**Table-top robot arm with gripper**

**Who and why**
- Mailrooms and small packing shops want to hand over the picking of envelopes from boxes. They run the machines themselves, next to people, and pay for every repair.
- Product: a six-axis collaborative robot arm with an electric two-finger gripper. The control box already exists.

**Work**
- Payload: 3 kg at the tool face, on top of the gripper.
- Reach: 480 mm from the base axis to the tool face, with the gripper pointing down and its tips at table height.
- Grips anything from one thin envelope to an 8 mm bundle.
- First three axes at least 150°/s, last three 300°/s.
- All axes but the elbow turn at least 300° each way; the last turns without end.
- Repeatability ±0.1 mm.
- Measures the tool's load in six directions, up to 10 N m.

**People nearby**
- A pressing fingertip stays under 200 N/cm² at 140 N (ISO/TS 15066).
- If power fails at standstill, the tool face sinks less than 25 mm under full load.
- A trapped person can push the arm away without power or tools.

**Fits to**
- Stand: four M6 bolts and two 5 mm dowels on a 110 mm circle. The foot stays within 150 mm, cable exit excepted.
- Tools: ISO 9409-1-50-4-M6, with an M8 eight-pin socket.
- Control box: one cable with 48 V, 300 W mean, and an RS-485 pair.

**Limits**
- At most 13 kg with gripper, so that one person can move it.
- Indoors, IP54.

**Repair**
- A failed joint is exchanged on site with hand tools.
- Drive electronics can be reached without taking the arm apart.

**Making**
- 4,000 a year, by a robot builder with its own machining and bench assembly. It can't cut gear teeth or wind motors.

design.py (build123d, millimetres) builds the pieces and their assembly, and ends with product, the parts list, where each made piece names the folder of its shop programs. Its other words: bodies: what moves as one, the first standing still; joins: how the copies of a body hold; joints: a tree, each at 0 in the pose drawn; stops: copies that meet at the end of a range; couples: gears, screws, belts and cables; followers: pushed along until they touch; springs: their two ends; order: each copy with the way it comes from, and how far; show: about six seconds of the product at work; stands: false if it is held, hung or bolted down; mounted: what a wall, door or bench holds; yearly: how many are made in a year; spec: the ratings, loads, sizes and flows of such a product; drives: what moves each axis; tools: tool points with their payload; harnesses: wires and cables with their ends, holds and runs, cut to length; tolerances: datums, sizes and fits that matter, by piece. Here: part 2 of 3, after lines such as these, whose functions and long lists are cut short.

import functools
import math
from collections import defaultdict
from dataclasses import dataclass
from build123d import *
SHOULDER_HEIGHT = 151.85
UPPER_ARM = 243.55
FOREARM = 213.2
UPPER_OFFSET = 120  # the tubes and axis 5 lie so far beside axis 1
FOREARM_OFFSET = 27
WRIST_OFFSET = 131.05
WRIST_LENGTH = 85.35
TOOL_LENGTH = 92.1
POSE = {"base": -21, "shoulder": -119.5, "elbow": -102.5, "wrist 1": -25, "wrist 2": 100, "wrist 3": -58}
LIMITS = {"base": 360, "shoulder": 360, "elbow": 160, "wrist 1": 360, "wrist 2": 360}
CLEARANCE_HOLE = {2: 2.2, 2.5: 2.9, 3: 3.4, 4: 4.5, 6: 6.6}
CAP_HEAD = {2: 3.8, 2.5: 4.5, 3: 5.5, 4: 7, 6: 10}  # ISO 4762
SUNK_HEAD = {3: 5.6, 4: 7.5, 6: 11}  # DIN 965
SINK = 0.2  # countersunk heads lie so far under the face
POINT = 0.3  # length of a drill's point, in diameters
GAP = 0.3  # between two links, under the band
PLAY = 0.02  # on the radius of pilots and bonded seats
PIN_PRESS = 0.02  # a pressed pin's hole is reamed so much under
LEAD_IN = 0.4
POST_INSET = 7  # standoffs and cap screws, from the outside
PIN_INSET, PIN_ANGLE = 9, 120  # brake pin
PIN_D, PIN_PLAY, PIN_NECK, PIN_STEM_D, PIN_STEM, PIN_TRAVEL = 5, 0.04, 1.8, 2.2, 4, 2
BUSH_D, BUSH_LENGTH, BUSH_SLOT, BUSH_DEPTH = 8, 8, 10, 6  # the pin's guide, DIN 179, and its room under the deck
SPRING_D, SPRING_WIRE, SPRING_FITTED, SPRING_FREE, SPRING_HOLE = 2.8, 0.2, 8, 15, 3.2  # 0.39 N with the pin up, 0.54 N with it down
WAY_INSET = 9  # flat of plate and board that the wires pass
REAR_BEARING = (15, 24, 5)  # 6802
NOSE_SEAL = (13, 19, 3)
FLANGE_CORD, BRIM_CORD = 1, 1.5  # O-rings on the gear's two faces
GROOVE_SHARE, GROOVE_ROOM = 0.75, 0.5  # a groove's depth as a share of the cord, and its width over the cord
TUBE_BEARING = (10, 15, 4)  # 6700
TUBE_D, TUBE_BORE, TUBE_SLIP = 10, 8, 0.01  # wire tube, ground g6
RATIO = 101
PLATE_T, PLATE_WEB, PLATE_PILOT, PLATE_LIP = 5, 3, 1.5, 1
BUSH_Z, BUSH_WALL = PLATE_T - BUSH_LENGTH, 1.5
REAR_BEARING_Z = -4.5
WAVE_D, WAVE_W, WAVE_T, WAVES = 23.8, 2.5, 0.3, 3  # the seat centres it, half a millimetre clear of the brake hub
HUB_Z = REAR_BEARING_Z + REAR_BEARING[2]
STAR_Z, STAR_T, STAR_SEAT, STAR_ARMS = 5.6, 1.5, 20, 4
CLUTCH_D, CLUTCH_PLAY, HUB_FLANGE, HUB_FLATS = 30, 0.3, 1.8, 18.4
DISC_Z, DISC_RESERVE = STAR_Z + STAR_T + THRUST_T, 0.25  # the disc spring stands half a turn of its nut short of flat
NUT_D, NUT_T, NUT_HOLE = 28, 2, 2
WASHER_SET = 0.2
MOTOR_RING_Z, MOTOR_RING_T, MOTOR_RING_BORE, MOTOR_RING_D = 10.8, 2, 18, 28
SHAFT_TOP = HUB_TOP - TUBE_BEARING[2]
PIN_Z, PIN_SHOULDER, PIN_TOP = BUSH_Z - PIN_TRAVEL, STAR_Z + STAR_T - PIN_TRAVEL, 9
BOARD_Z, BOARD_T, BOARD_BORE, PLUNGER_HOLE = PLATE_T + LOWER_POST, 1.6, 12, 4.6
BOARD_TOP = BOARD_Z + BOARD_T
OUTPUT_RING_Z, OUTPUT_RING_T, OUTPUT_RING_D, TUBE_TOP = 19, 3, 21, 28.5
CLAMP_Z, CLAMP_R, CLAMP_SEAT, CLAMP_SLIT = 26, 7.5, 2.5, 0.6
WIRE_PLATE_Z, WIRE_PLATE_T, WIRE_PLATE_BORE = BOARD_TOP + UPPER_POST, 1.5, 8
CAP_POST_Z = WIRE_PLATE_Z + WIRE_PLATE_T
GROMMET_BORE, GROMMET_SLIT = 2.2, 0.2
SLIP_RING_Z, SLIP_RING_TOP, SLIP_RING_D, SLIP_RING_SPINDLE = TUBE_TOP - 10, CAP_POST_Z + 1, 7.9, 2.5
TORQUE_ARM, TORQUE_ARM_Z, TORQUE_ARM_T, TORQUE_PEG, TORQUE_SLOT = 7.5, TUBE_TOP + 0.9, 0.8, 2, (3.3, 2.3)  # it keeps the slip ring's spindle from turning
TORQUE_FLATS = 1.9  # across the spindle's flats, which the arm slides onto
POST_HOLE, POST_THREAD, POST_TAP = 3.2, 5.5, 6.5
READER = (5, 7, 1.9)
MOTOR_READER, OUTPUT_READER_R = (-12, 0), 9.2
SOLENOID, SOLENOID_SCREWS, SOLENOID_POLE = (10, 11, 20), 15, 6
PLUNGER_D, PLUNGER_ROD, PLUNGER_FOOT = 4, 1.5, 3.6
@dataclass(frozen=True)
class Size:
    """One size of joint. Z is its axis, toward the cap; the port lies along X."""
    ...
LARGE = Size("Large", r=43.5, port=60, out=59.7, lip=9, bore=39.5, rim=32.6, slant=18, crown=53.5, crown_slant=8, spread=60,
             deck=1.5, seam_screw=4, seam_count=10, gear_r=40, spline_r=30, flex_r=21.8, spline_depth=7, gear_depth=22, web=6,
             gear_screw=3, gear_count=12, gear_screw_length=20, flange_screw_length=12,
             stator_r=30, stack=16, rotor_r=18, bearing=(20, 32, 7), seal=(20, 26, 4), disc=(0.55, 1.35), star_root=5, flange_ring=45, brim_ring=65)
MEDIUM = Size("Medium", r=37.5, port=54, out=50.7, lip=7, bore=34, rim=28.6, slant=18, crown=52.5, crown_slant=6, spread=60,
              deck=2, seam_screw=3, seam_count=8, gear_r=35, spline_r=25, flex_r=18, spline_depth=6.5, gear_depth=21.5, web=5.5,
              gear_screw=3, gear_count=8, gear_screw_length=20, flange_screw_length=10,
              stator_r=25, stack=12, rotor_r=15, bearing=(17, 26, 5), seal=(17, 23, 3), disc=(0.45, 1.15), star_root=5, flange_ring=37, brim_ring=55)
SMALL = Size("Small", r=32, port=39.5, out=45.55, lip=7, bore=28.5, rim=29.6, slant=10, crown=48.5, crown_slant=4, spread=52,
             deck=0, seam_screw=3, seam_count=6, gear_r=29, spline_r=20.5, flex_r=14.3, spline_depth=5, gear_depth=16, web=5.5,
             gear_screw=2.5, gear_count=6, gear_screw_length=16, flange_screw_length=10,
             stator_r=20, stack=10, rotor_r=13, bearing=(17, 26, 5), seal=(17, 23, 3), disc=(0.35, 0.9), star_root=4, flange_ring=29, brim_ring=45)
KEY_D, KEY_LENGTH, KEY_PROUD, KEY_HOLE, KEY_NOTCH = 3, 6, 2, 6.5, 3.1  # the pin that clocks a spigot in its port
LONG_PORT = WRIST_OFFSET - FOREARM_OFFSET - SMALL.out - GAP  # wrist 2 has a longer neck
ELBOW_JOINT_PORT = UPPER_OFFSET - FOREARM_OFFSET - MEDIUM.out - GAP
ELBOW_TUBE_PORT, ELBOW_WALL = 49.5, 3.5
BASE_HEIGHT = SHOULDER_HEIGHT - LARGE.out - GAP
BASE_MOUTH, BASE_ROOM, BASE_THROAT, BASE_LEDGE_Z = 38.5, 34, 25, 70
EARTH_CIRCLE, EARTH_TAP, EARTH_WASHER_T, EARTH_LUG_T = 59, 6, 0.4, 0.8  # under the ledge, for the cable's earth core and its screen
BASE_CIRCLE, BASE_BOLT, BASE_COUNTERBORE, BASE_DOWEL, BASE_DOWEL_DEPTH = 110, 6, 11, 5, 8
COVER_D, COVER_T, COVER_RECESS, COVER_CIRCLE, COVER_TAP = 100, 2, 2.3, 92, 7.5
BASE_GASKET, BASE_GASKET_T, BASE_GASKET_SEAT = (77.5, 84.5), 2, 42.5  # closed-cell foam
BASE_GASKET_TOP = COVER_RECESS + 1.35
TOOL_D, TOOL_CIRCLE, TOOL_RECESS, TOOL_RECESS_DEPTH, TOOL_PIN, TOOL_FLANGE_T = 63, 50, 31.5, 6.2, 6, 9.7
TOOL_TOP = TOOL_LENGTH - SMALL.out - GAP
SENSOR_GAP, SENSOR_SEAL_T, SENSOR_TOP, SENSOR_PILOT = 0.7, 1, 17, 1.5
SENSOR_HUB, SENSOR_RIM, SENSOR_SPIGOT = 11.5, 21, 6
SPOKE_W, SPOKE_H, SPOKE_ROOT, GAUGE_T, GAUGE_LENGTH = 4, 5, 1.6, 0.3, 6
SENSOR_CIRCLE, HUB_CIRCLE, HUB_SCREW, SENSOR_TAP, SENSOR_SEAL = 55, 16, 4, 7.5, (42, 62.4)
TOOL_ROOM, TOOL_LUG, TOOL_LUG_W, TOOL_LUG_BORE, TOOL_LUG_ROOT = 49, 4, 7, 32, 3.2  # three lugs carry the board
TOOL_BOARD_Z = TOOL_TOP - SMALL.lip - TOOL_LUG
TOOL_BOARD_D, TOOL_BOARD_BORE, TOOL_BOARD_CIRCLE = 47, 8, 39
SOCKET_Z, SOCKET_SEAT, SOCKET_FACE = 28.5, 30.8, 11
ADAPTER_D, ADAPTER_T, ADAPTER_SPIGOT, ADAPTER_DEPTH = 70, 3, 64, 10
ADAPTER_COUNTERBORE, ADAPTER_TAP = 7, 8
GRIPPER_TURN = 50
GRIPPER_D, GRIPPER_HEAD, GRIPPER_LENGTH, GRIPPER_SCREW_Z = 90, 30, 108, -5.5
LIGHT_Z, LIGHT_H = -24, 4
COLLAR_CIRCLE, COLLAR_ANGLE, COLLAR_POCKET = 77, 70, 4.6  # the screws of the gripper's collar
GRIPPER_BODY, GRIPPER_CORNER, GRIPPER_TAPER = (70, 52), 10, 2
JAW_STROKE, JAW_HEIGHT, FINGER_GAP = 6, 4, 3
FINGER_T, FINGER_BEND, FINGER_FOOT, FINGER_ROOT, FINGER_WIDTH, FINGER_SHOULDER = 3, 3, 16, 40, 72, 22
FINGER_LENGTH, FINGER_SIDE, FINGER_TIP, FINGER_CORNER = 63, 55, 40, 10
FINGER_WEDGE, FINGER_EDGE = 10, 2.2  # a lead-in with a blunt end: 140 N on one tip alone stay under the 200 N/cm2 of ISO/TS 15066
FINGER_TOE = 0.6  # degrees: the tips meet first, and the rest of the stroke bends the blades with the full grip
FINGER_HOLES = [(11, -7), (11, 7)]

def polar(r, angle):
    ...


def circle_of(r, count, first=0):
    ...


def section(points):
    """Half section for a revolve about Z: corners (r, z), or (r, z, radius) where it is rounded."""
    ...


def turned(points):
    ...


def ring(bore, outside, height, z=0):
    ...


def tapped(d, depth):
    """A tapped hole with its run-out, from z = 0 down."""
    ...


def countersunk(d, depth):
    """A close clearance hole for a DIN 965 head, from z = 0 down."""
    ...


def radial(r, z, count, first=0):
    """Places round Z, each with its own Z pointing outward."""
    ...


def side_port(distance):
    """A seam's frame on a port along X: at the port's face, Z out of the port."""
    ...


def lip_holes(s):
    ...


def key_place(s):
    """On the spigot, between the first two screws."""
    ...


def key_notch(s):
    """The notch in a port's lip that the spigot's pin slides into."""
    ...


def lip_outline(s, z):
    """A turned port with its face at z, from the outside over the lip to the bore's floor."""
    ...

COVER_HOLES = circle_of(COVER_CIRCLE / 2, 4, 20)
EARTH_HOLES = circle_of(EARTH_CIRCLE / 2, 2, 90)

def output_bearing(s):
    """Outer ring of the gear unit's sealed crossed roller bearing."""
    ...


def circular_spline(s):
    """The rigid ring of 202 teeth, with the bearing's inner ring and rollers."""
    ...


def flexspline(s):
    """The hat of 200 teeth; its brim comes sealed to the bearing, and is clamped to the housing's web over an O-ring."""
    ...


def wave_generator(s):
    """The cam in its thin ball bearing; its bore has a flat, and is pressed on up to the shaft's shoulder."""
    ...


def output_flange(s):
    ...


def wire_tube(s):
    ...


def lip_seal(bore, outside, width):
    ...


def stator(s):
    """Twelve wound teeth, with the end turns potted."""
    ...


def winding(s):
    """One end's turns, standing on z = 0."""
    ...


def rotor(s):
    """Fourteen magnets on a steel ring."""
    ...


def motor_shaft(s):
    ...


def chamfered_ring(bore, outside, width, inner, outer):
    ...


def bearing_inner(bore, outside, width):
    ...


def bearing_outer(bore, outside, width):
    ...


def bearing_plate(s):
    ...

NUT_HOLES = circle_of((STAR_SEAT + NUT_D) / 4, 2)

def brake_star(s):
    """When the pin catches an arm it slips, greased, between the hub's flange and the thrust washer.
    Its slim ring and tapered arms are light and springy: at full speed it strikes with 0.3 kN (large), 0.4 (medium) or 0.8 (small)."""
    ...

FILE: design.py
def brake_washer(s):
    """A disc spring as fitted. Its free cone is one and a half times its thickness, so that wear hardly changes its force."""
    bore, r, t, top = (STAR_SEAT + CLUTCH_PLAY) / 2, CLUTCH_D / 2, s.disc[0], s.nut_z - DISC_Z
    return turned([(bore, top - t), (r - 0.5, -WASHER_SET), (r, -WASHER_SET), (r, t - WASHER_SET), (bore + 0.5, top), (bore, top)])


def nut_outline(bore=STAR_SEAT):
    r, mouth, c = NUT_D / 2, STAR_SEAT / 2 + 0.1, 0.2
    sink = mouth - bore / 2
    return [(mouth, 0), (r - c, 0), (r, c), (r, NUT_T - c), (r - c, NUT_T), (mouth, NUT_T), (bore / 2, NUT_T - sink), (bore / 2, sink)]


def make_brake_nut():
    """Set with a pin spanner while the slip torque is measured, and locked."""
    with BuildPart() as piece:
        revolve(section(nut_outline()), Axis.Z)
        with Locations(NUT_HOLES):
            Hole(NUT_HOLE / 2)
    return piece.part


def make_preload_washer():
    """A wave spring as fitted, 2 lower than it stands free."""
    rise, steps = PLATE_WEB - PLATE_LIP - HUB_Z + WASHER_SET - WAVE_T, 8
    with BuildPart() as wave:
        for k in range(steps + 1):
            with BuildSketch(Plane.XZ.rotated((0, 0, 360 / WAVES * k / steps))), Locations((WAVE_D / 2, rise * math.sin(math.pi * k / steps) ** 2)):
                Rectangle(WAVE_W, WAVE_T, align=(Align.MAX, Align.MIN))
        loft(ruled=True)
    with BuildPart() as piece:
        with PolarLocations(0, WAVES):
            add(wave.part)
    return piece.part


def pin_outline(stock=0):
    r, neck, stem, tip = (PIN_D - PIN_PLAY) / 2 + stock, PIN_NECK / 2, PIN_STEM_D / 2, PIN_Z - PIN_STEM
    return [(0, tip), (stem - 0.3, tip), (stem, tip + 0.3), (stem, PIN_Z), (r - 0.3, PIN_Z), (r, PIN_Z + 0.3), (r, PIN_SHOULDER - 0.2), (r - 0.2, PIN_SHOULDER),
            (neck, PIN_SHOULDER, 0.4), (neck, PIN_TOP - 0.3), (neck - 0.3, PIN_TOP), (0, PIN_TOP)]


def make_brake_pin():
    """Up or down, it fills the whole length of its bush."""
    return turned(pin_outline())


def make_brake_bush():
    return chamfered_ring(PIN_D, BUSH_D, BUSH_LENGTH, 0.2, LEAD_IN)


def make_solenoid_plunger():
    """Pulled onto its pole. Its flat foot only lies on the pin, so the two needn't be in line."""
    foot, rod, r = PLUNGER_FOOT / 2, PLUNGER_ROD / 2, PLUNGER_D / 2
    stop, pole, top = BOARD_TOP - PIN_TRAVEL, BOARD_TOP + SOLENOID_POLE, BOARD_TOP + SOLENOID[2]
    return turned([(0, PIN_TOP), (foot, PIN_TOP), (foot, stop), (rod, stop), (rod, pole), (r, pole), (r, top), (0, top)])


SOLENOID_HOLES = [(0, -SOLENOID_SCREWS / 2), (0, SOLENOID_SCREWS / 2)]
SOLENOID_TABS = [(-SOLENOID[0] / 2 - 1, y) for y in (-1.5, 1.5)]
OUTPUT_READERS = circle_of(OUTPUT_READER_R, 2, 180)  # the mean of two opposite heads is free of the ring's side shift


def make_brake_solenoid():
    """48 V for 50 ms pull it in: 1040 ampere-turns, 1.5 N across the open gap and 1 N when hot. A quarter duty, 1.5 W, holds it."""
    with BuildPart() as piece:
        Box(*SOLENOID, align=(Align.CENTER, Align.CENTER, Align.MIN))
        with BuildSketch():
            SlotCenterToCenter(SOLENOID_SCREWS, 4, rotation=90)
        extrude(amount=4.5)
        with Locations(SOLENOID_TABS):
            Box(2.2, 1, 0.4, align=(Align.CENTER, Align.CENTER, Align.MIN))
        with Locations((0, 0, SOLENOID[2])):
            CounterBoreHole(PLUNGER_ROD / 2 + 0.1, PLUNGER_D / 2 + 0.05, SOLENOID[2] - SOLENOID_POLE)
        with Locations(SOLENOID_HOLES):
            Hole(2 / 2, 4.5)
    return piece.part


def make_brake_spring():
    return ring(SPRING_D - 2 * SPRING_WIRE, SPRING_D, SPRING_FITTED)


def make_motor_encoder_ring():
    return chamfered_ring(MOTOR_RING_BORE, MOTOR_RING_D, MOTOR_RING_T, 0.3, 0)


CLAMP_SCREW = Pos(-CLAMP_SEAT, CLAMP_R, CLAMP_Z - OUTPUT_RING_Z) * Rot(0, -90, 0)


def make_output_encoder_ring():
    """Its slit hub is clamped on the wire tube, so that it comes off for a change of board."""
    with BuildPart() as piece:
        add(chamfered_ring(TUBE_D + 2 * PLAY, OUTPUT_RING_D, TUBE_TOP - OUTPUT_RING_Z, 0.3, 0))
        with Locations((0, 0, OUTPUT_RING_T)):
            Box(CLAMP_SLIT, 12, 10, align=(Align.CENTER, Align.MIN, Align.MIN), mode=Mode.SUBTRACT)
            Box(24, 12, CLAMP_SLIT, align=(Align.CENTER, Align.MIN, Align.MIN), mode=Mode.SUBTRACT)
        with Locations(CLAMP_SCREW):
            Hole(2 / 2)
            Hole(CLEARANCE_HOLE[2] / 2, CLAMP_SEAT)
            Cylinder(CAP_HEAD[2] / 2 + 0.1, 10, align=(Align.CENTER, Align.CENTER, Align.MIN), mode=Mode.SUBTRACT)
    return piece.part


def make_encoder_reader():
    with BuildPart() as piece:
        Box(*READER, align=(Align.CENTER, Align.CENTER, Align.MIN))
    return piece.part


def at_pin(s, z):
    return Pos(*s.pin, z) * Rot(0, 0, PIN_ANGLE)


def drive_board(s):
    with BuildPart() as piece:
        with BuildSketch():
            Circle(s.board_r)
            split(bisect_by=Plane.YZ.offset(s.r - WAY_INSET), keep=Keep.BOTTOM)
            Circle(BOARD_BORE / 2, mode=Mode.SUBTRACT)
            with Locations(s.posts):
                Circle(POST_HOLE / 2, mode=Mode.SUBTRACT)
            with Locations(at_pin(s, 0)):
                Circle(PLUNGER_HOLE / 2, mode=Mode.SUBTRACT)
                with Locations(SOLENOID_HOLES):
                    Circle(CLEARANCE_HOLE[2] / 2, mode=Mode.SUBTRACT)
        extrude(amount=BOARD_T)
    return piece.part


def drive_sockets(s):
    """Series, place and turn: power and bus at the port, power and bus at the hollow shaft, the motor, and on a wrist the slip ring."""
    x = s.r - 14.2
    sockets = {"J1": ("Nano-Fit", (x, 3.5), 0), "J2": ("GH", (x, 12), 90), "J3": ("Nano-Fit", polar(s.r / 2 + 6, -130), 0), "J4": ("GH", polar(s.r / 2 + 7, -158), 0),
               "J5": ("Nano-Fit", (x, -7), 0)}
    return sockets | ({"J6": ("GH", (5.5, 22.5), 0)} if s is SMALL else {})


def wire_plate(s):
    """Three arms carry the grommet that holds the wires over the hollow shaft. The wrists' plate has a slot for the slip ring's peg."""
    reach = s.r - POST_INSET
    with BuildPart() as piece:
        with BuildSketch() as plan:
            Circle(10, mode=Mode.ADD)
            with Locations([Rot(0, 0, a) * Pos(reach / 2, 0) for a in s.post_angles]):
                SlotCenterToCenter(reach, 7)
            fillet(plan.vertices().filter_by(lambda v: Vector(v).length < 11 and abs(v.Y) > 0.1), 5)
            Circle(WIRE_PLATE_BORE / 2, mode=Mode.SUBTRACT)
            if s is SMALL:
                with Locations((-TORQUE_ARM, 0)):
                    SlotOverall(*TORQUE_SLOT, mode=Mode.SUBTRACT)
            with Locations(s.posts):
                Circle(POST_HOLE / 2, mode=Mode.SUBTRACT)
        extrude(amount=WIRE_PLATE_T)
    return piece.part


def make_wire_grommet():
    """Slit, so that it goes round the wires once their plugs are through the plate."""
    bore, waist, top = GROMMET_BORE / 2, WIRE_PLATE_BORE / 2, WIRE_PLATE_T
    with BuildPart() as piece:
        revolve(section([(bore, -1.2), (waist + 0.7, -1.2), (waist + 0.7, 0), (waist, 0), (waist, top), (waist + 1.5, top), (waist + 1.5, top + 1), (bore, top + 1)]), Axis.Z)
        Box(WIRE_PLATE_BORE, GROMMET_SLIT, 10, align=(Align.MIN, Align.CENTER, Align.CENTER), mode=Mode.SUBTRACT)
    return piece.part


def make_slip_ring_stator():
    """The spindle, with two flats for its torque arm; the grommet only steadies it."""
    r = SLIP_RING_SPINDLE / 2
    with BuildPart() as piece:
        revolve(section([(0, SLIP_RING_Z + 2), (2, SLIP_RING_Z + 2), (2, TUBE_TOP), (r, TUBE_TOP), (r, SLIP_RING_TOP), (0, SLIP_RING_TOP)]), Axis.Z)
        with Locations((0, 0, TORQUE_ARM_Z - PLAY)), PolarLocations(TORQUE_FLATS / 2, 2, 90):
            Box(2, 4, TORQUE_ARM_T + 2 * PLAY, align=(Align.MIN, Align.CENTER, Align.MIN), mode=Mode.SUBTRACT)
        chamfer(piece.edges().group_by(Axis.Z)[-1], 0.3)
    return piece.part


def make_slip_ring_arm():
    """A fork that slides sideways off the spindle, so that encoder ring and board lift over it. Its peg stands loosely in the wire plate's slot,
    which keeps the fork on and takes the brushes' drag."""
    with BuildPart() as piece:
        with BuildSketch(Plane.XY.offset(TORQUE_ARM_Z)):
            with Locations((-TORQUE_ARM / 2, 0)):
                SlotCenterToCenter(TORQUE_ARM, 2 * TORQUE_PEG)
            with Locations((-SLIP_RING_SPINDLE / 2 - PLAY, 0)):
                Rectangle(10, TORQUE_FLATS + 2 * PLAY, align=(Align.MIN, Align.CENTER), mode=Mode.SUBTRACT)
        extrude(amount=TORQUE_ARM_T)
        with BuildSketch(Plane.XY.offset(TORQUE_ARM_Z)), Locations((-TORQUE_ARM, 0)):
            Circle(TORQUE_PEG / 2)
        extrude(amount=SLIP_RING_TOP - TORQUE_ARM_Z)
        chamfer(piece.edges().group_by(Axis.Z)[-1], 0.3)
    return piece.part


def make_slip_ring_rotor():
    """The capsule with the brushes, which turns with the wire tube."""
    r, neck, top = SLIP_RING_D / 2, SLIP_RING_SPINDLE / 2 + 0.05, TUBE_TOP + 0.6
    return turned([(0, SLIP_RING_Z), (r, SLIP_RING_Z), (r, top), (neck, top), (neck, TUBE_TOP + 0.05), (2.05, TUBE_TOP + 0.05), (2.05, SLIP_RING_Z + 1.95), (0, SLIP_RING_Z + 1.95)])


def make_nose_seal():
    return lip_seal(*NOSE_SEAL)


def make_tube_bearing_inner():
    return bearing_inner(*TUBE_BEARING)


def make_tube_bearing_outer():
    return bearing_outer(*TUBE_BEARING)


def make_rear_bearing_inner():
    return bearing_inner(*REAR_BEARING)


def make_rear_bearing_outer():
    return bearing_outer(*REAR_BEARING)


def make_large_bearing_inner():
    return bearing_inner(*LARGE.bearing)


def make_large_bearing_outer():
    return bearing_outer(*LARGE.bearing)


def make_front_bearing_inner():
    return bearing_inner(*SMALL.bearing)


def make_front_bearing_outer():
    return bearing_outer(*SMALL.bearing)


def make_large_shaft_seal():
    return lip_seal(*LARGE.seal)


def make_front_shaft_seal():
    return lip_seal(*SMALL.seal)


# ================================================================ the joints' pieces in their three sizes
def make_large_output_bearing():
    return output_bearing(LARGE)


def make_medium_output_bearing():
    return output_bearing(MEDIUM)


def make_small_output_bearing():
    return output_bearing(SMALL)


def make_large_circular_spline():
    return circular_spline(LARGE)


def make_medium_circular_spline():
    return circular_spline(MEDIUM)


def make_small_circular_spline():
    return circular_spline(SMALL)


def make_large_flexspline():
    return flexspline(LARGE)


def make_medium_flexspline():
    return flexspline(MEDIUM)


def make_small_flexspline():
    return flexspline(SMALL)


def make_large_wave_generator():
    return wave_generator(LARGE)


def make_medium_wave_generator():
    return wave_generator(MEDIUM)


def make_small_wave_generator():
    return wave_generator(SMALL)


def make_large_output_flange():
    return output_flange(LARGE)


def make_medium_output_flange():
    return output_flange(MEDIUM)


def make_small_output_flange():
    return output_flange(SMALL)


def make_large_wire_tube():
    return wire_tube(LARGE)


def make_medium_wire_tube():
    return wire_tube(MEDIUM)


def make_small_wire_tube():
    return wire_tube(SMALL)


def make_large_stator():
    return stator(LARGE)


def make_medium_stator():
    return stator(MEDIUM)


def make_small_stator():
    return stator(SMALL)


def make_large_winding():
    return winding(LARGE)


def make_medium_winding():
    return winding(MEDIUM)


def make_small_winding():
    return winding(SMALL)


def make_large_rotor():
    return rotor(LARGE)


def make_medium_rotor():
    return rotor(MEDIUM)


def make_small_rotor():
    return rotor(SMALL)


def make_large_motor_shaft():
    return motor_shaft(LARGE)


def make_medium_motor_shaft():
    return motor_shaft(MEDIUM)


def make_small_motor_shaft():
    return motor_shaft(SMALL)


def make_large_bearing_plate():
    return bearing_plate(LARGE)


def make_medium_bearing_plate():
    return bearing_plate(MEDIUM)


def make_small_bearing_plate():
    return bearing_plate(SMALL)


def make_large_brake_star():
    return brake_star(LARGE)


def make_medium_brake_star():
    return brake_star(MEDIUM)


def make_small_brake_star():
    return brake_star(SMALL)


def make_large_brake_washer():
    return brake_washer(LARGE)


def make_medium_brake_washer():
    return brake_washer(MEDIUM)


def make_small_brake_washer():
    return brake_washer(SMALL)


def make_large_drive_board():
    return drive_board(LARGE)


def make_medium_drive_board():
    return drive_board(MEDIUM)


def make_small_drive_board():
    return drive_board(SMALL)


def make_large_wire_plate():
    return wire_plate(LARGE)


def make_medium_wire_plate():
    return wire_plate(MEDIUM)


def make_small_wire_plate():
    return wire_plate(SMALL)


# ================================================================ screws and standoffs
def screw(d, length, head, socket, top):
    """Head: its outline from the shank up to top."""
    with BuildPart() as piece:
        revolve(section([(0, -length), (0.38 * d, -length), (d / 2, 0.12 * d - length), *head, (0, top)]), Axis.Z)
        with BuildSketch(Plane.XY.offset(top)):
            RegularPolygon(socket / 2, 6, major_radius=False)
        extrude(amount=-0.4 * d, mode=Mode.SUBTRACT)
    return piece.part


def cap_screw(d, length):
    return screw(d, length, [(d / 2, 0), (CAP_HEAD[d] / 2, 0), (CAP_HEAD[d] / 2, d)], 0.8 * d, d)


def sunk_screw(d, length):
    return screw(d, length, [(d / 2, (d - SUNK_HEAD[d]) / 2), (SUNK_HEAD[d] / 2, 0)], 0.65 * d, 0)


def make_cap_screw():
    return screw(3, 6, [(1.5, 0), (2.8, 0), (2.8, 1), (1.6, 2.4)], 2, 2.4)


def make_earth_washer():
    return ring(3.2, 6, EARTH_WASHER_T)


def standoff(length, stud):
    with BuildPart() as piece:
        with BuildSketch():
            RegularPolygon(4.5 / 2, 6, major_radius=False, rotation=30)
        extrude(amount=length)
        Cylinder(3 / 2, stud, align=(Align.CENTER, Align.CENTER, Align.MAX))
        with Locations((0, 0, length)):
            Hole(3 / 2, POST_THREAD)
    return piece.part


def dowel(d, length):
    return turned([(0, 0), (0.4 * d, 0), (d / 2, 0.1 * d), (d / 2, length - 0.1 * d), (0.4 * d, length), (0, length)])


def make_tool_dowel():
    return dowel(TOOL_PIN, 10)


def make_key_pin():
    return dowel(KEY_D, KEY_LENGTH)


# ================================================================ tool end: all about the tool face, with the socket along X
SENSOR_HOLES = circle_of(SENSOR_CIRCLE / 2, 6, 30)
SENSOR_DOWEL = (-SENSOR_CIRCLE / 2, 0)
HUB_HOLES = circle_of(HUB_CIRCLE / 2, 3, 60)
HUB_DOWELS = circle_of(HUB_CIRCLE / 2, 3)[1:]  # they carry the flange's torque, and let it go on one way only
DOWEL_HOLE = KEY_LENGTH / 2 + 0.5
TOOL_HOLES = circle_of(TOOL_CIRCLE / 2, 4, 45)
TOOL_BOARD_HOLES = circle_of(TOOL_BOARD_CIRCLE / 2, 3, 60)
SENSOR_Z, SPOKE_TOP = TOOL_FLANGE_T + SENSOR_GAP, SENSOR_TOP + SENSOR_PILOT


def window(inner, outer, spoke, root):
    """One of the three windows between three spokes, about X."""
    with BuildSketch() as sketch:
        Circle(outer)
        Circle(inner, mode=Mode.SUBTRACT)
        with PolarLocations(outer, 3):
            Rectangle(2 * outer, spoke, mode=Mode.SUBTRACT)
        fillet(sketch.vertices(), root)
    return Rot(0, 0, 180) * sketch.faces().sort_by(Axis.X)[0]


def lug_window():
    return window(TOOL_LUG_BORE / 4, TOOL_ROOM / 2, TOOL_LUG_W, TOOL_LUG_ROOT)


def dowel_hole():
    """Blind, reamed for a pressed pin, from z = 0 down."""
    r, drill = (KEY_D - PIN_PRESS) / 2, KEY_D / 2 - 0.1
    return turned([(0, 0), (r, 0), (r, -DOWEL_HOLE), (drill, -DOWEL_HOLE), (drill, -DOWEL_HOLE - 1), (0, -DOWEL_HOLE - 1 - 2 * POINT * drill)])


def tool_housing_outline():
    r, room = TOOL_D / 2, TOOL_ROOM / 2
    return [(room + LEAD_IN, SENSOR_TOP), (r, SENSOR_TOP), (r, TOOL_TOP - SMALL.lip), *lip_outline(SMALL, TOOL_TOP), (TOOL_LUG_BORE / 2, TOOL_TOP - SMALL.lip),
            (TOOL_LUG_BORE / 2, TOOL_BOARD_Z), (room, TOOL_BOARD_Z), (room, SENSOR_TOP + LEAD_IN)]


def make_tool_housing():
    with BuildPart() as piece:
        revolve(section(tool_housing_outline()), Axis.Z)
        with BuildSketch(Plane.XY.offset(TOOL_BOARD_Z)):
            with PolarLocations(0, 3):
                add(lug_window())
        extrude(amount=TOOL_LUG, mode=Mode.SUBTRACT)
        with Locations(Pos(*SENSOR_DOWEL, SENSOR_TOP) * Rot(180, 0, 0)):
            add(dowel_hole(), mode=Mode.SUBTRACT)
        with Locations((0, 0, TOOL_TOP)):
            add(key_notch(SMALL), mode=Mode.SUBTRACT)
            with Locations(lip_holes(SMALL)):
                add(countersunk(SMALL.seam_screw, 4), mode=Mode.SUBTRACT)
        with Locations([Pos(x, y, SENSOR_TOP) * Rot(180, 0, 0) for x, y in SENSOR_HOLES]):
            add(tapped(3, SENSOR_TAP), mode=Mode.SUBTRACT)
        with Locations([Pos(x, y, TOOL_TOP) for x, y in TOOL_BOARD_HOLES]):
            Hole(2.5 / 2)
        with Locations(radial(TOOL_D / 2, SOCKET_Z, 1)):
            CounterBoreHole(8 / 2, SOCKET_FACE / 2, TOOL_D / 2 - SOCKET_SEAT, 10)
    return piece.part


def sensor_outline():
    r, pilot, spigot = TOOL_D / 2, TOOL_ROOM / 2 - PLAY, SENSOR_SPIGOT / 2 - PLAY
    return [(0, TOOL_FLANGE_T - 2), (spigot - LEAD_IN, TOOL_FLANGE_T - 2), (spigot, TOOL_FLANGE_T - 2 + LEAD_IN), (spigot, TOOL_FLANGE_T), (SENSOR_HUB, TOOL_FLANGE_T),
            (SENSOR_HUB, SENSOR_Z), (r, SENSOR_Z), (r, SENSOR_TOP), (pilot, SENSOR_TOP), (pilot, SPOKE_TOP - LEAD_IN), (pilot - LEAD_IN, SPOKE_TOP), (0, SPOKE_TOP)]


def sensor_window():
    return window(SENSOR_HUB, SENSOR_RIM, SPOKE_W, SPOKE_ROOT)


def make_sensor_body():
    """A wheel whose three spokes bend under the tool's load: 170 MPa at their roots under a tilting moment of 12 N m."""
    with BuildPart() as piece:
        revolve(section(sensor_outline()), Axis.Z)
        add(ring(2 * SENSOR_HUB, 2 * SENSOR_RIM, SPOKE_TOP - SPOKE_H - SENSOR_Z, SENSOR_Z), mode=Mode.SUBTRACT)
        with BuildSketch(Plane.XY.offset(SPOKE_TOP)):
            with PolarLocations(0, 3, 60):
                add(sensor_window())
        extrude(amount=-SPOKE_H, mode=Mode.SUBTRACT)
        with Locations([Pos(x, y, SENSOR_Z) * Rot(180, 0, 0) for x, y in SENSOR_HOLES]):
            CounterBoreHole(CLEARANCE_HOLE[3] / 2, 3, 3.2)
        with Locations(HUB_HOLES):
            Hole(HUB_SCREW / 2)
        with Locations([Pos(x, y, TOOL_FLANGE_T) * Rot(180, 0, 0) for x, y in HUB_DOWELS]):
            add(dowel_hole(), mode=Mode.SUBTRACT)
        with Locations(SENSOR_DOWEL):
            Hole((KEY_D + PIN_PRESS) / 2)
    return piece.part


def make_strain_gauges():
    """A foil with two full bridges on each spoke, their grids at its two ends: one on top for Fz, Mx and My, one on the flanks for Fx, Fy and Mz"""
    middle = (SENSOR_HUB + SENSOR_RIM) / 2 - 0.4
    with BuildPart() as piece:
        with BuildSketch():
            Circle(5.5)
            with PolarLocations(middle / 2, 3):
                Rectangle(middle, SPOKE_W - 0.4)
            with PolarLocations(middle, 3):
                Rectangle(GAUGE_LENGTH, SPOKE_W + 2 * GAUGE_T)
        extrude(amount=GAUGE_T)
        with BuildSketch():
            with PolarLocations(middle, 3), GridLocations(0, SPOKE_W + GAUGE_T, 1, 2):
                Rectangle(GAUGE_LENGTH, GAUGE_T)
        extrude(amount=0.5 - SPOKE_H)
    return piece.part


def make_sensor_seal():
    """Closed-cell foam, too soft to carry load past the spokes; it reaches in past the flange's holes."""
    return ring(*SENSOR_SEAL, SENSOR_SEAL_T)


def tool_flange_outline():
    r, recess, bore = TOOL_D / 2, TOOL_RECESS / 2, SENSOR_SPIGOT / 2
    return [(recess + LEAD_IN, 0), (r - 0.5, 0), (r, 0.5), (r, TOOL_FLANGE_T - 0.3), (r - 0.3, TOOL_FLANGE_T), (bore + LEAD_IN, TOOL_FLANGE_T),
            (bore, TOOL_FLANGE_T - LEAD_IN), (bore, TOOL_RECESS_DEPTH), (recess, TOOL_RECESS_DEPTH), (recess, LEAD_IN)]


def make_tool_flange():
    with BuildPart() as piece:
        revolve(section(tool_flange_outline()), Axis.Z)
        with Locations(TOOL_HOLES):
            Hole(6 / 2)
        with Locations((TOOL_CIRCLE / 2, 0)):
            Hole(TOOL_PIN / 2)
        with Locations([Pos(x, y, TOOL_RECESS_DEPTH) * Rot(180, 0, 0) for x, y in HUB_HOLES]):
            add(countersunk(HUB_SCREW, 4), mode=Mode.SUBTRACT)
        with Locations(HUB_DOWELS):
            Hole((KEY_D + PIN_PRESS) / 2)
    return piece.part


# Series, place and turn of the sockets for slip ring, tool socket and strain gauges
TOOL_SOCKETS = {"J1": ("GH", (-1, 17), 0), "J2": ("GH", (-13, 1.5), 90), "J3": ("SH", (-2.8, -16.2), 0)}
GAUGE_PINS = ["+2V5", "GND", *(f"BRIDGE{k}{side}" for k in range(1, 7) for side in "PN")]


def make_tool_board():
    with BuildPart() as piece:
        with BuildSketch():
            Circle(TOOL_BOARD_D / 2)
            Circle(TOOL_BOARD_BORE / 2, mode=Mode.SUBTRACT)
            with Locations(TOOL_BOARD_HOLES):
                Circle(2.7 / 2, mode=Mode.SUBTRACT)
        extrude(amount=BOARD_T)
    return piece.part


def make_tool_socket():
    """M8 panel socket to IEC 61076-2-104; its collar bears on z = 0."""
    return turned([(0, -6), (4, -6), (4, 0), (5, 0), (5, 2), (4, 2), (4, 8), (0, 8)])


def make_tool_plug():
    """Angled M8 plug, about the socket's collar; the lead leaves along -Y."""
    with BuildPart() as piece:
        revolve(section([(4, 2.5), (5, 2.5), (5, 9), (4.5, 9), (4.5, 19, 2), (0, 19), (0, 8), (4, 8)]), Axis.Z)
        with BuildSketch(Plane.XZ):
            with Locations((0, 14)):
                Circle(4.2)
        extrude(amount=22, taper=3)
    return piece.part


# ================================================================ gripper: about its mounting face, with the stroke along X
def adapter_outline():
    r, spigot, pilot, bottom = ADAPTER_D / 2, ADAPTER_SPIGOT / 2 - PLAY, TOOL_RECESS / 2 - PLAY, -ADAPTER_T - ADAPTER_DEPTH
    return [(10, bottom), (spigot - LEAD_IN, bottom), (spigot, bottom + LEAD_IN), (spigot, -ADAPTER_T), (r, -ADAPTER_T), (r, -2), (r - 2, 0),
            (pilot, 0), (pilot, 3 - LEAD_IN), (pilot - LEAD_IN, 3), (10, 3)]

ADAPTER_THREADS = radial(ADAPTER_SPIGOT / 2 - PLAY, GRIPPER_SCREW_Z - ADAPTER_T, 4, 19)


def make_gripper_adapter():
    with BuildPart() as piece:
        revolve(section(adapter_outline()), Axis.Z)
        with Locations([Pos(x, y, -ADAPTER_T - ADAPTER_DEPTH) * Rot(180, 0, 0) for x, y in TOOL_HOLES]):
            CounterBoreHole(CLEARANCE_HOLE[6] / 2, BASE_COUNTERBORE / 2, ADAPTER_COUNTERBORE)
        with Locations((TOOL_CIRCLE / 2, 0)):
            Hole((TOOL_PIN - PIN_PRESS) / 2)
        with Locations(ADAPTER_THREADS):
            add(tapped(4, ADAPTER_TAP), mode=Mode.SUBTRACT)
    return piece.part


def gripper_body(inset):
    with BuildPart() as body:
        with BuildSketch(Plane.XY.offset(-GRIPPER_HEAD)):
            RectangleRounded(GRIPPER_BODY[0] - 2 * inset, GRIPPER_BODY[1] - 2 * inset, GRIPPER_CORNER - inset)
        extrude(amount=GRIPPER_HEAD - GRIPPER_LENGTH, taper=GRIPPER_TAPER)
    return body.part


def cover_zone():
    """Where a white cover lies: round one corner of the body, with a tongue left out there."""
    corner, top, bottom = (GRIPPER_BODY[0] - GRIPPER_BODY[1]) / math.sqrt(8) + 2, -GRIPPER_HEAD - 1, 7 - GRIPPER_LENGTH
    with BuildPart() as zone:
        with BuildSketch(Plane.XY.offset(top)):
            Polygon((-23, -40), (50, -40), (50, 15), (0, 15), (-23, 0), align=None)
        extrude(amount=bottom - top)
        with BuildSketch(Plane.XZ.rotated((0, 0, 45))):
            Polygon((corner - 12, bottom - 1), (corner + 12, bottom - 1), (corner + 6, top - 17), (corner - 6, top - 17), align=None)
        extrude(amount=60, mode=Mode.SUBTRACT)
        add(gripper_body(1.5), mode=Mode.SUBTRACT)
    return zone.part


GRIPPER_SCREWS = radial(ADAPTER_SPIGOT / 2 + 4, GRIPPER_SCREW_Z, 4, 19 - GRIPPER_TURN)
LEAD_INLET = radial(GRIPPER_D / 2 - 4, -7, 1, -155)[0] * Rot(0, -25, 0)


def make_gripper_housing():
    r, socket = GRIPPER_D / 2, ADAPTER_SPIGOT / 2
    with BuildPart() as piece:
        revolve(section([(0, -ADAPTER_DEPTH - 0.5), (socket, -ADAPTER_DEPTH - 0.5), (socket, -0.5), (socket + 0.5, 0), (r - 0.5, 0, 7), (r, LIGHT_Z + LIGHT_H), (r - 2, LIGHT_Z + LIGHT_H),
                         (r - 2, LIGHT_Z), (r, LIGHT_Z), (r - 1, -GRIPPER_HEAD, 2), (0, -GRIPPER_HEAD)]), Axis.Z)
        add(gripper_body(0))
        with PolarLocations(0, 2):
            add(cover_zone(), mode=Mode.SUBTRACT)
        with Locations(GRIPPER_SCREWS):
            Hole(CLEARANCE_HOLE[4] / 2, 6)
            Cylinder(3.8, 12, align=(Align.CENTER, Align.CENTER, Align.MIN), mode=Mode.SUBTRACT)
        with PolarLocations(COLLAR_CIRCLE / 2, 3, COLLAR_ANGLE):
            Cylinder(COLLAR_POCKET / 2, 8, mode=Mode.SUBTRACT)
            with Locations((0, 0, -4)):
                add(cap_screw(2, 4))
        with Locations(LEAD_INLET):
            Cylinder(3.5, 10)
        # The jaws' tee guide
        with Locations((0, 0, -GRIPPER_LENGTH)):
            Box(2 * (JAW_STROKE + FINGER_FOOT), 22.1, 8, mode=Mode.SUBTRACT)
        with Locations((0, 0, 9 - GRIPPER_LENGTH)):
            Box(2 * (JAW_STROKE + FINGER_FOOT), 28.1, 10.1, mode=Mode.SUBTRACT)
    return piece.part


def make_gripper_cover():
    with BuildPart() as piece:
        add(gripper_body(0))
        add(cover_zone(), mode=Mode.INTERSECT)
    return piece.part


def make_gripper_light():
    return ring(GRIPPER_D - 4, GRIPPER_D, LIGHT_H, LIGHT_Z)


def make_gripper_jaw():
    """About its inner face at the housing's end; its rack reaches past the other jaw's."""
    with BuildPart() as piece:
        with BuildSketch(Plane.YZ):
            Polygon((-11, -JAW_HEIGHT), (11, -JAW_HEIGHT), (11, 4), (14, 4), (14, 14), (-14, 14), (-14, 4), (-11, 4), align=None)
        extrude(amount=FINGER_FOOT)
        with Locations((0, 3.4, 11)):
            Box(28, 5, 6)
        with Locations((0, -3.4, 11)):
            Box(40, 6.6, 7.6, mode=Mode.SUBTRACT)
        with Locations([Pos(x, y, -JAW_HEIGHT) for x, y in FINGER_HOLES]):
            Hole(3 / 2, 6.5)
    return piece.part


# The blade's frame: it leans in about the middle of its bend
BLADE = Pos(FINGER_BEND + FINGER_T, 0, -FINGER_BEND - FINGER_T) * Rot(0, FINGER_TOE, 0) * Pos(-FINGER_BEND - FINGER_T, 0, FINGER_BEND + FINGER_T)
WEDGE_ANGLE = math.degrees(math.atan((FINGER_T - FINGER_EDGE) / FINGER_WEDGE))
WEDGE = BLADE * Pos(FINGER_EDGE, 0, -FINGER_LENGTH) * Rot(0, WEDGE_ANGLE, 0)
JAW_SHUT, JAW_OPEN = -FINGER_GAP / 2 - (BLADE * Pos(0, 0, -FINGER_LENGTH)).position.X, JAW_STROKE - FINGER_GAP / 2


def make_finger():
    """A wide blade for envelopes with a broad, blunt tip, and a foot bent off under the jaw."""
    bend = FINGER_BEND + FINGER_T
    with BuildPart() as piece:
        extrude(BLADE * (Plane.YZ * finger_outline(-bend)), FINGER_T, BLADE.x_axis.direction)
        with Locations(WEDGE):
            Box(FINGER_T, FINGER_WIDTH + 2, 2 * FINGER_WEDGE + 2, align=(Align.MIN, Align.CENTER, Align.CENTER), mode=Mode.SUBTRACT)
        with BuildSketch(Plane.YZ.offset(bend)) as root:
            Rectangle(FINGER_ROOT, FINGER_T, align=(Align.CENTER, Align.MAX))
        extrude(amount=FINGER_FOOT - bend)
        revolve(root.sketch, Axis((bend, 0, -bend), (0, -1, 0)), 90 - FINGER_TOE)
        with Locations(FINGER_HOLES):
            Hole(CLEARANCE_HOLE[3] / 2)
    return piece.part


def finger_outline(top):
    """The blade seen flat, with its root running up to top."""
    half = [(FINGER_TIP / 2, -FINGER_LENGTH), (FINGER_WIDTH / 2, -FINGER_SIDE), (FINGER_WIDTH / 2, -FINGER_SHOULDER), (FINGER_ROOT / 2, -9), (FINGER_ROOT / 2, top)]
    with BuildSketch() as sketch:
        Polygon(*half, *[(-x, y) for x, y in reversed(half)], align=None)
        fillet(sketch.vertices().filter_by(lambda v: 1 - FINGER_SIDE < v.Y < top - 1), 3)
        fillet(sketch.vertices().filter_by(lambda v: v.Y < 1 - FINGER_SIDE), FINGER_CORNER)
    return sketch.sketch


# ================================================================ where the joints lie
def frame(origin, z, x):
    return Plane(origin, x_dir=x, z_dir=z).location


def in_arm_plane(angle):
    x, z = polar(1, angle)
    return Vector(x, 0, z)


FRONT, UP = Vector(0, -1, 0), Vector(0, 0, 1)
UPPER_WAY = in_arm_plane(180 + POSE["shoulder"])
FOREARM_WAY = in_arm_plane(180 + POSE["shoulder"] + POSE["elbow"])
WRIST_WAY = in_arm_plane(270 + POSE["shoulder"] + POSE["elbow"] + POSE["wrist 1"])
TOOL_WAY = FRONT.rotate(Axis((0, 0, 0), WRIST_WAY), POSE["wrist 2"])

AT_BASE = Rot(0, 0, 90 - POSE["base"])
AT_1 = frame(UP * SHOULDER_HEIGHT, UP, FRONT)
AT_2 = frame(AT_1.position + FRONT * UPPER_OFFSET, FRONT, UPPER_WAY)
AT_3 = frame(AT_2.position + UPPER_WAY * UPPER_ARM, FRONT, -UPPER_WAY)
AT_ELBOW = frame(AT_3.position - FRONT * (UPPER_OFFSET - FOREARM_OFFSET), FRONT, FOREARM_WAY)
AT_4 = frame(AT_ELBOW.position + FOREARM_WAY * FOREARM, -FRONT, -FOREARM_WAY)
AT_5 = frame(AT_4.position + FRONT * (WRIST_OFFSET - FOREARM_OFFSET), -WRIST_WAY, -FRONT)
AT_6 = frame(AT_5.position + WRIST_WAY * WRIST_LENGTH, -TOOL_WAY, -WRIST_WAY)
AT_TOOL = AT_6 * Pos(0, 0, -TOOL_LENGTH) * Rot(0, 0, -POSE["wrist 3"])
AT_GRIPPER = AT_TOOL * Pos(0, 0, -ADAPTER_T) * Rot(0, 0, GRIPPER_TURN)
AT_JAWS = [AT_GRIPPER * Rot(0, 0, turn) * Pos(FINGER_GAP / 2, 0, -GRIPPER_LENGTH) for turn in (0, 180)]


@dataclass(frozen=True)
class Joint:
    name: str
    size: Size
    housing: str
    at: Location
    link: str  # the body that its housing belongs to
    output: str  # the body that its output flange is screwed to
    seam: Location  # the port that takes this flange
    axis: Vector
    rated: float  # N m that the motor holds without end
    peak: float  # N m at which the controller limits the joint
    speed: float


# Motors give 0.63, 0.32 and 0.16 N m without end; their gears pass 70, 70 and 60 % of it. The gears bear 70, 36 and 12 N m to start, stop and hold,
# and 51, 14 and 9 N m as the mean over the turns of a working cycle, the elbow is over that mean at full load with the forearm level.
JOINTS = [
    Joint("base", LARGE, "Large housing", AT_1, "turret", "base", AT_BASE * Pos(0, 0, BASE_HEIGHT), UP, 44, 56, 180),
    Joint("shoulder", LARGE, "Large housing", AT_2, "upper arm", "turret", AT_1 * side_port(LARGE.port), FRONT, 44, 56, 180),
    Joint("elbow", MEDIUM, "Medium housing", AT_3, "upper arm", "forearm", AT_ELBOW * Pos(0, 0, ELBOW_JOINT_PORT), FRONT, 22, 28, 180),
    Joint("wrist 1", SMALL, "Small housing", AT_4, "forearm", "first wrist link", AT_5 * side_port(LONG_PORT), FRONT, 9, 12, 360),
    Joint("wrist 2", SMALL, "Long wrist housing", AT_5, "first wrist link", "second wrist link", AT_6 * side_port(SMALL.port), WRIST_WAY, 9, 12, 360),
    Joint("wrist 3", SMALL, "Small housing", AT_6, "second wrist link", "tool", AT_TOOL * Pos(0, 0, TOOL_TOP), TOOL_WAY, 9, 12, 360),
]
LINKS = ["base", "turret", "upper arm", "forearm", "first wrist link", "second wrist link", "tool"]

# ================================================================ every copy: its place, its body, what holds it and when it goes in
PLACES, BODIES, JOINS, ORDER = defaultdict(list), defaultdict(list, {link: [] for link in LINKS}), [], []
HINGES, COUPLES, FOLLOWERS, DRIVES, STOPS, SPRINGS = [], [], [], [], [], []


def point(at, x=0, y=0, z=0):
    return [round(v, 3) for v in (at * Pos(x, y, z)).position]


def way(at, x=0, y=0, z=0):
    return [round(v, 6) for v in (at * Pos(x, y, z)).position - at.position]


def fit(piece, body, *places):
    """Notes copies of a piece on a body and gives their names."""
    names = [f"{piece}-{len(PLACES[piece]) + k + 1}" for k in range(len(places))]
    PLACES[piece] += places
    BODIES[body] += names
    return names


def put(copies, direction, travel):
    return {"put": copies, "from": list(direction), "travel": travel}


def join(how, copies, other):
    JOINS.extend([copy, other[0], how] for copy in copies)


def from_below(at, holes, z):
    return [at * Pos(x, y, z) * Rot(180, 0, 0) for x, y in holes]


def press_key(s, body, seam, spigot):
    """Gives the step that puts a spigot's pin in."""
    pin = fit("Key pin", body, seam * key_place(s) * Pos(0, 0, KEY_PROUD - KEY_LENGTH))
    join("press", pin, spigot)
    return put(pin, way(seam * key_place(s), z=1), 10)


def fit_motor(j, steps):
    """Seal, bearings, stator, shaft and bearing plate."""
    s, spin, deck, up, down = j.size, f"{j.name} rotor", j.at * Pos(0, 0, j.size.deck), way(j.at, z=1), way(j.at, z=-1)
    front = "Large" if s is LARGE else "Front"
    case = fit(j.housing, j.link, j.at)
    seal = fit(f"{front} shaft seal", j.link, j.at * Pos(0, 0, s.floor))
    front_outer = fit(f"{front} bearing outer", j.link, j.at * Pos(0, 0, s.bearing_z))
    front_inner = fit(f"{front} bearing inner", spin, j.at * Pos(0, 0, s.bearing_z))
    iron = fit(f"{s.name} stator", j.link, j.at)
    copper = fit(f"{s.name} winding", j.link, j.at * Pos(0, 0, s.stack_z + s.stack), *from_below(j.at, [(0, 0)], s.stack_z))
    shaft = fit(f"{s.name} motor shaft", spin, j.at)
    magnets = fit(f"{s.name} rotor", spin, j.at)
    rear_outer = fit("Rear bearing outer", j.link, deck * Pos(0, 0, REAR_BEARING_Z))
    rear_inner = fit("Rear bearing inner", spin, deck * Pos(0, 0, REAR_BEARING_Z))
    preload = fit("Preload washer", j.link, deck * Pos(0, 0, HUB_Z - WASHER_SET))
    plate = fit(f"{s.name} bearing plate", j.link, deck)
    bush = fit("Brake bush", j.link, deck * at_pin(s, BUSH_Z))
    posts = fit("Lower standoff", j.link, *on_posts(j, PLATE_T))
    join("press", seal, case)
    join("press", bush, plate)
    join("press", front_inner + rear_inner, shaft)
    join("glue", iron + front_outer, case)  # the rear bearing's outer ring floats under its wave spring
    join("glue", magnets, shaft)
    ORDER.append({"group": spin, "steps": [{"put": shaft}, put(magnets, up, 45), put(rear_inner + rear_outer, up, 20)]})
    ORDER.append({"group": f"{j.name} plate", "steps": [{"put": plate}, put(bush, up, 15)]})
    # The seal follows the shaft, so that a sleeve can back the front bearing's inner ring while the shaft is pressed in
    steps += [{"put": case}, put(front_inner + front_outer, up, 90), put(iron + copper, up, 80), put([f"@{spin}"], up, 115), put(seal, down, 35),
              put(preload, up, 50), put([f"@{j.name} plate"], up, 55), put(posts, up, 55)]
    return case, iron + magnets, copper, shaft


def fit_gear(j, steps, shaft):
    """The strain wave gear, and the output flange with its wire tube."""
    s, up, down = j.size, way(j.at, z=1), way(j.at, z=-1)
    turning = j.seam * Pos(0, 0, GAP + s.out)
    outer = fit(f"{s.name} output bearing", j.link, j.at)
    flex = fit(f"{s.name} flexspline", j.link, j.at)
    cam = fit(f"{s.name} wave generator", f"{j.name} rotor", j.at)
    spline = fit(f"{s.name} circular spline", j.output, turning)
    gear_screws = fit("Wrist gear screw" if s is SMALL else "Gear screw", j.link, *from_below(j.at, s.gear_holes, s.end + s.spline_depth))
    flange = fit(f"{s.name} output flange", j.output, turning)
    seal = fit("Nose seal", j.output, *from_below(turning, [(0, 0)], s.spline_z))
    tube = fit(f"{s.name} wire tube", j.output, turning)
    flange_screws = fit(f"{s.name} flange screw", j.output, *from_below(turning, s.spline_holes, s.flange_z + s.gear_screw + SINK))
    brim_ring = fit(f"{s.name} brim O-ring", j.link, j.at * Pos(0, 0, s.floor + GROOVE_SHARE * BRIM_CORD / 2))
    flange_ring = fit(f"{s.name} flange O-ring", j.output, turning * Pos(0, 0, s.spline_z - GROOVE_SHARE * FLANGE_CORD / 2))
    join("press", cam, shaft)  # the fit centres it and the flat drives it; the brake hub is backed meanwhile
    join("press", seal + tube, flange)
    ORDER.append({"group": f"{j.name} output", "steps": [{"put": flange}, put(seal, up, 10), put(tube, up, 15), put(flange_ring, up, 100), press_key(s, j.output, j.seam, flange)]})
    steps += [put(brim_ring, down, 35), put(outer + flex + cam + spline, down, 35), put(gear_screws, down, 35),
              put([f"@{j.name} output"], down, 100), put(flange_screws, down, 20)]
    return cam, flex, spline, tube


def on_posts(j, z):
    return [j.at * Pos(x, y, j.size.deck + z) * Rot(0, 0, angle) for (x, y), angle in zip(j.size.posts, j.size.post_angles)]


def fit_clutch(j, steps, shaft):
    """The brake's slip clutch, set on the bench. It is pressed on while the shaft's nose can still be backed, and pulls off by its flange."""
    s, spin, slip, deck, up = j.size, f"{j.name} rotor", f"{j.name} brake star", j.at * Pos(0, 0, j.size.deck), way(j.at, z=1)
    hub = fit("Brake hub", spin, deck)
    star = fit(f"{s.name} brake star", slip, deck * Pos(0, 0, STAR_Z) * Rot(0, 0, PIN_ANGLE + 180 / STAR_ARMS))
    thrust = fit("Thrust washer", spin, deck * Pos(0, 0, STAR_Z + STAR_T))
    disc = fit(f"{s.name} brake washer", spin, deck * Pos(0, 0, DISC_Z))
    nut = fit("Brake nut", spin, deck * Pos(0, 0, s.nut_z))
    motor_ring = fit("Motor encoder ring", spin, deck * Pos(0, 0, MOTOR_RING_Z))
    join("press", hub, shaft)
    join("glue", motor_ring, hub)
    ORDER.append({"group": f"{j.name} clutch", "steps": [{"put": hub}, *(put(piece, up, 10) for piece in (star, thrust, disc, nut, motor_ring))]})
    steps.append(put([f"@{j.name} clutch"], up, 50))
    HINGES.append({"name": slip, "type": "hinge", "on": spin, "moves": slip, "at": point(deck, z=STAR_Z), "axis": up, "holds_by": thrust + star})
    return hub


def fit_brake_and_board(j, steps, hub, tube):
    """The wire tube's bearing, the brake's pin and solenoid, the drive board, the output's encoder and the wire plate."""
    s, deck, up, down = j.size, j.at * Pos(0, 0, j.size.deck), way(j.at, z=1), way(j.at, z=-1)
    brake, catch = f"{j.name} brake", f"{j.name} brake pin"
    outer = fit("Tube bearing outer", f"{j.name} rotor", deck * Pos(0, 0, SHAFT_TOP))
    inner = fit("Tube bearing inner", j.output, deck * Pos(0, 0, SHAFT_TOP))
    spring = fit("Brake spring", j.link, deck * at_pin(s, PIN_Z - SPRING_FITTED))
    pin = fit("Brake pin", catch, deck * at_pin(s, 0))
    plunger = fit("Solenoid plunger", brake, deck * at_pin(s, 0))
    solenoid = fit("Brake solenoid", j.link, deck * at_pin(s, BOARD_TOP))
    screws = fit("Solenoid screw", j.link, *from_below(deck * at_pin(s, 0), SOLENOID_HOLES, BOARD_Z))
    board = fit(f"{s.name} drive board", j.link, deck * Pos(0, 0, BOARD_Z))
    motor_reader = fit("Motor encoder reader", j.link, *from_below(deck, [MOTOR_READER], BOARD_Z))
    output_readers = fit("Output encoder reader", j.link, *(deck * Pos(x, y, BOARD_TOP) for x, y in OUTPUT_READERS))
    output_ring = fit("Output encoder ring", j.output, deck * Pos(0, 0, OUTPUT_RING_Z))
    clamp_screw = fit("Clamp screw", j.output, deck * Pos(0, 0, OUTPUT_RING_Z) * CLAMP_SCREW)
    posts = fit("Upper standoff", j.link, *on_posts(j, BOARD_TOP))
    plate = fit(f"{s.name} wire plate", j.link, deck * Pos(0, 0, WIRE_PLATE_Z))
    cap_posts = fit("Cap standoff", j.link, *on_posts(j, CAP_POST_Z))
    grommet = fit("Wire grommet", j.link, deck * Pos(0, 0, WIRE_PLATE_Z))
    join("press", outer, hub)
    join("clamp", output_ring, tube)
    join("snap", grommet, plate)
    join("solder", motor_reader + output_readers, board)
    ORDER.append({"group": f"{j.name} board", "steps": [{"put": board}, put(motor_reader, down, 10), put(output_readers, up, 15), put(solenoid + plunger, up, 35), put(screws, down, 25)]})
    steps += [put(inner + outer, up, 45), put(spring, up, 60), put(pin, up, 55), put([f"@{j.name} board"], up, 55), put(output_ring, up, 35),
              put(clamp_screw, way(deck, x=-1), 15), put(posts, up, 40)]
    if j.output == "tool":
        spindle, capsule = fit("Slip ring stator", j.link, deck), fit("Slip ring rotor", j.output, deck)
        arm = fit("Slip ring arm", j.link, deck)
        join("press", spindle, grommet)

        join("glue", capsule, tube)
        steps += [put(spindle + capsule, up, 30), put(arm, way(deck, x=-1), 10)]
    steps += [put(plate, up, 25), put(cap_posts, up, 25)]
    HINGES.extend({"name": name, "type": "slide", "on": j.link, "moves": name, "at": point(deck, *s.pin), "axis": up, "range": [0, PIN_TRAVEL]} for name in (brake, catch))
    FOLLOWERS.append({"joint": catch, "between": pin + plunger, "toward": 1})
    STOPS.extend({"joint": brake, "at": end, "between": plunger + solenoid} for end in (0, PIN_TRAVEL))
    SPRINGS.append({"copy": spring[0], "from": [j.link, point(deck, *s.pin, PIN_Z - SPRING_FITTED)], "to": [catch, point(deck, *s.pin, PIN_Z)]})
    DRIVES.append({"joint": brake, "by": solenoid + plunger, "rated": 1, "peak": 1.5, "speed": 200})
    return board, posts, plate, grommet


def fit_joint(j):
    """One joint, built and run in on its own. Gives the copies that the wiring needs."""
    steps, spin, carried = [], f"{j.name} rotor", LINKS.index(j.link) > LINKS.index(j.output)
    on, moves = (j.output, j.link) if carried else (j.link, j.output)
    limits = {"range": [-LIMITS[j.name] - POSE[j.name], LIMITS[j.name] - POSE[j.name]]} if j.name in LIMITS else {}
    HINGES.append({"name": j.name, "type": "hinge", "on": on, "moves": moves, "at": point(j.at), "axis": list(j.axis), **limits})
    HINGES.append({"name": spin, "type": "hinge", "on": j.link, "moves": spin, "at": point(j.at), "axis": list(j.axis)})
    case, motor, copper, shaft = fit_motor(j, steps)
    hub = fit_clutch(j, steps, shaft)
    cam, flex, spline, tube = fit_gear(j, steps, shaft)
    board, posts, plate, grommet = fit_brake_and_board(j, steps, hub, tube)
    ORDER.append({"group": f"{j.name} joint", "steps": steps})
    COUPLES.append({"follows": spin, "drive": j.name, "ratio": -RATIO if carried else RATIO, "between": cam + (flex if carried else spline), "unit": True})
    DRIVES.append({"joint": j.name, "by": motor, "rated": j.rated, "peak": j.peak, "speed": j.speed, "brake": True})
    return {"housing": case[0], "winding": copper[0], "board": board[0], "post": posts[0], "plate": plate[0], "grommet": grommet[0]}


def close_seam(s, body, seam):
    """The radial screws of one port, and the two rings that cover them."""
    for hole in lip_holes(s):
        ORDER.append(put(fit("Large seam screw" if s is LARGE else "Seam screw", body, seam * hole * Pos(0, 0, -SINK)), way(seam * hole, z=1), 15))
    # Neither ring is cut open: both wait, stretched, on the next link and are slid back over the screws
    ORDER.append({"put": fit(f"{s.name} slide ring", body, seam * Pos(0, 0, -s.lip)), "in_place": "opened"})
    ORDER.append({"put": fit(f"{s.name} flat ring", body, seam * Pos(0, 0, -s.lip)), "in_place": "opened"})


def add_link(copies, direction, s, body, seam):
    ORDER.append(put(copies, direction, 20))
    close_seam(s, body, seam)


def keyed_tube(piece, body, *ends):
    tube = fit(piece, body, ends[0][1])
    ORDER.append({"group": piece, "steps": [{"put": tube}, *(press_key(s, body, seam, tube) for s, seam in ends)]})
    return [f"@{piece}"]


def fit_arm():
    base, shoulder, elbow, wrist_1, wrist_2, wrist_3 = JOINTS
    upper_seam, forearm_seam = AT_2 * side_port(LARGE.port), AT_ELBOW * side_port(ELBOW_TUBE_PORT)
    elbow_port, wrist_port = AT_3 * side_port(MEDIUM.port), AT_4 * side_port(SMALL.port)
    upper_tube = keyed_tube("Upper tube", "upper arm", (LARGE, upper_seam), (MEDIUM, elbow_port))
    forearm_tube = keyed_tube("Forearm tube", "forearm", (SMALL, forearm_seam), (SMALL, wrist_port))
    ORDER.append({"put": fit("Base", "base", AT_BASE)})
    ORDER.append(put(fit("Cable grommet", "base", AT_BASE), -UP, 20))  # it is slid onto the cable first, and goes in with it
    add_link(["@base joint"], UP, LARGE, "base", base.seam)
    ORDER.append(put(fit("Earth washer", "base", *from_below(AT_BASE, EARTH_HOLES, BASE_LEDGE_Z)), -UP, 80))
    ORDER.append(put(fit("Earth screw", "base", *from_below(AT_BASE, EARTH_HOLES, BASE_LEDGE_Z - EARTH_WASHER_T - EARTH_LUG_T)), -UP, 80))
    add_link(["@shoulder joint"], FRONT, LARGE, "turret", shoulder.seam)
    add_link(upper_tube, UPPER_WAY, LARGE, "upper arm", upper_seam)
    label = fit("Rating label", "upper arm", upper_seam)
    join("glue", label, ["Upper tube-1"])
    ORDER.append({"put": label, "in_place": "wound"})
    add_link(["@elbow joint"], UPPER_WAY, MEDIUM, "upper arm", elbow_port)
    add_link(fit("Elbow", "forearm", AT_ELBOW), -FRONT, MEDIUM, "forearm", elbow.seam)
    add_link(forearm_tube, FOREARM_WAY, SMALL, "forearm", forearm_seam)
    add_link(["@wrist 1 joint"], FOREARM_WAY, SMALL, "forearm", wrist_port)
    add_link(["@wrist 2 joint"], FRONT, SMALL, "first wrist link", wrist_1.seam)
    add_link(["@wrist 3 joint"], WRIST_WAY, SMALL, "second wrist link", wrist_2.seam)
    add_link(fit("Tool housing", "tool", AT_TOOL), TOOL_WAY, SMALL, "tool", wrist_3.seam)
    ORDER.append(put(fit("Base gasket", "base", AT_BASE * Pos(0, 0, BASE_GASKET_TOP - BASE_GASKET_T)), -UP, 10))
    ORDER.append(put(fit("Base cover", "base", AT_BASE * Pos(0, 0, COVER_RECESS - COVER_T)), -UP, 10))
    ORDER.append(put(fit("Cover screw", "base", *from_below(AT_BASE, COVER_HOLES, COVER_RECESS - COVER_T + SINK)), -UP, 15))


AT_SOCKET = AT_TOOL * radial(SOCKET_SEAT, SOCKET_Z, 1)[0]
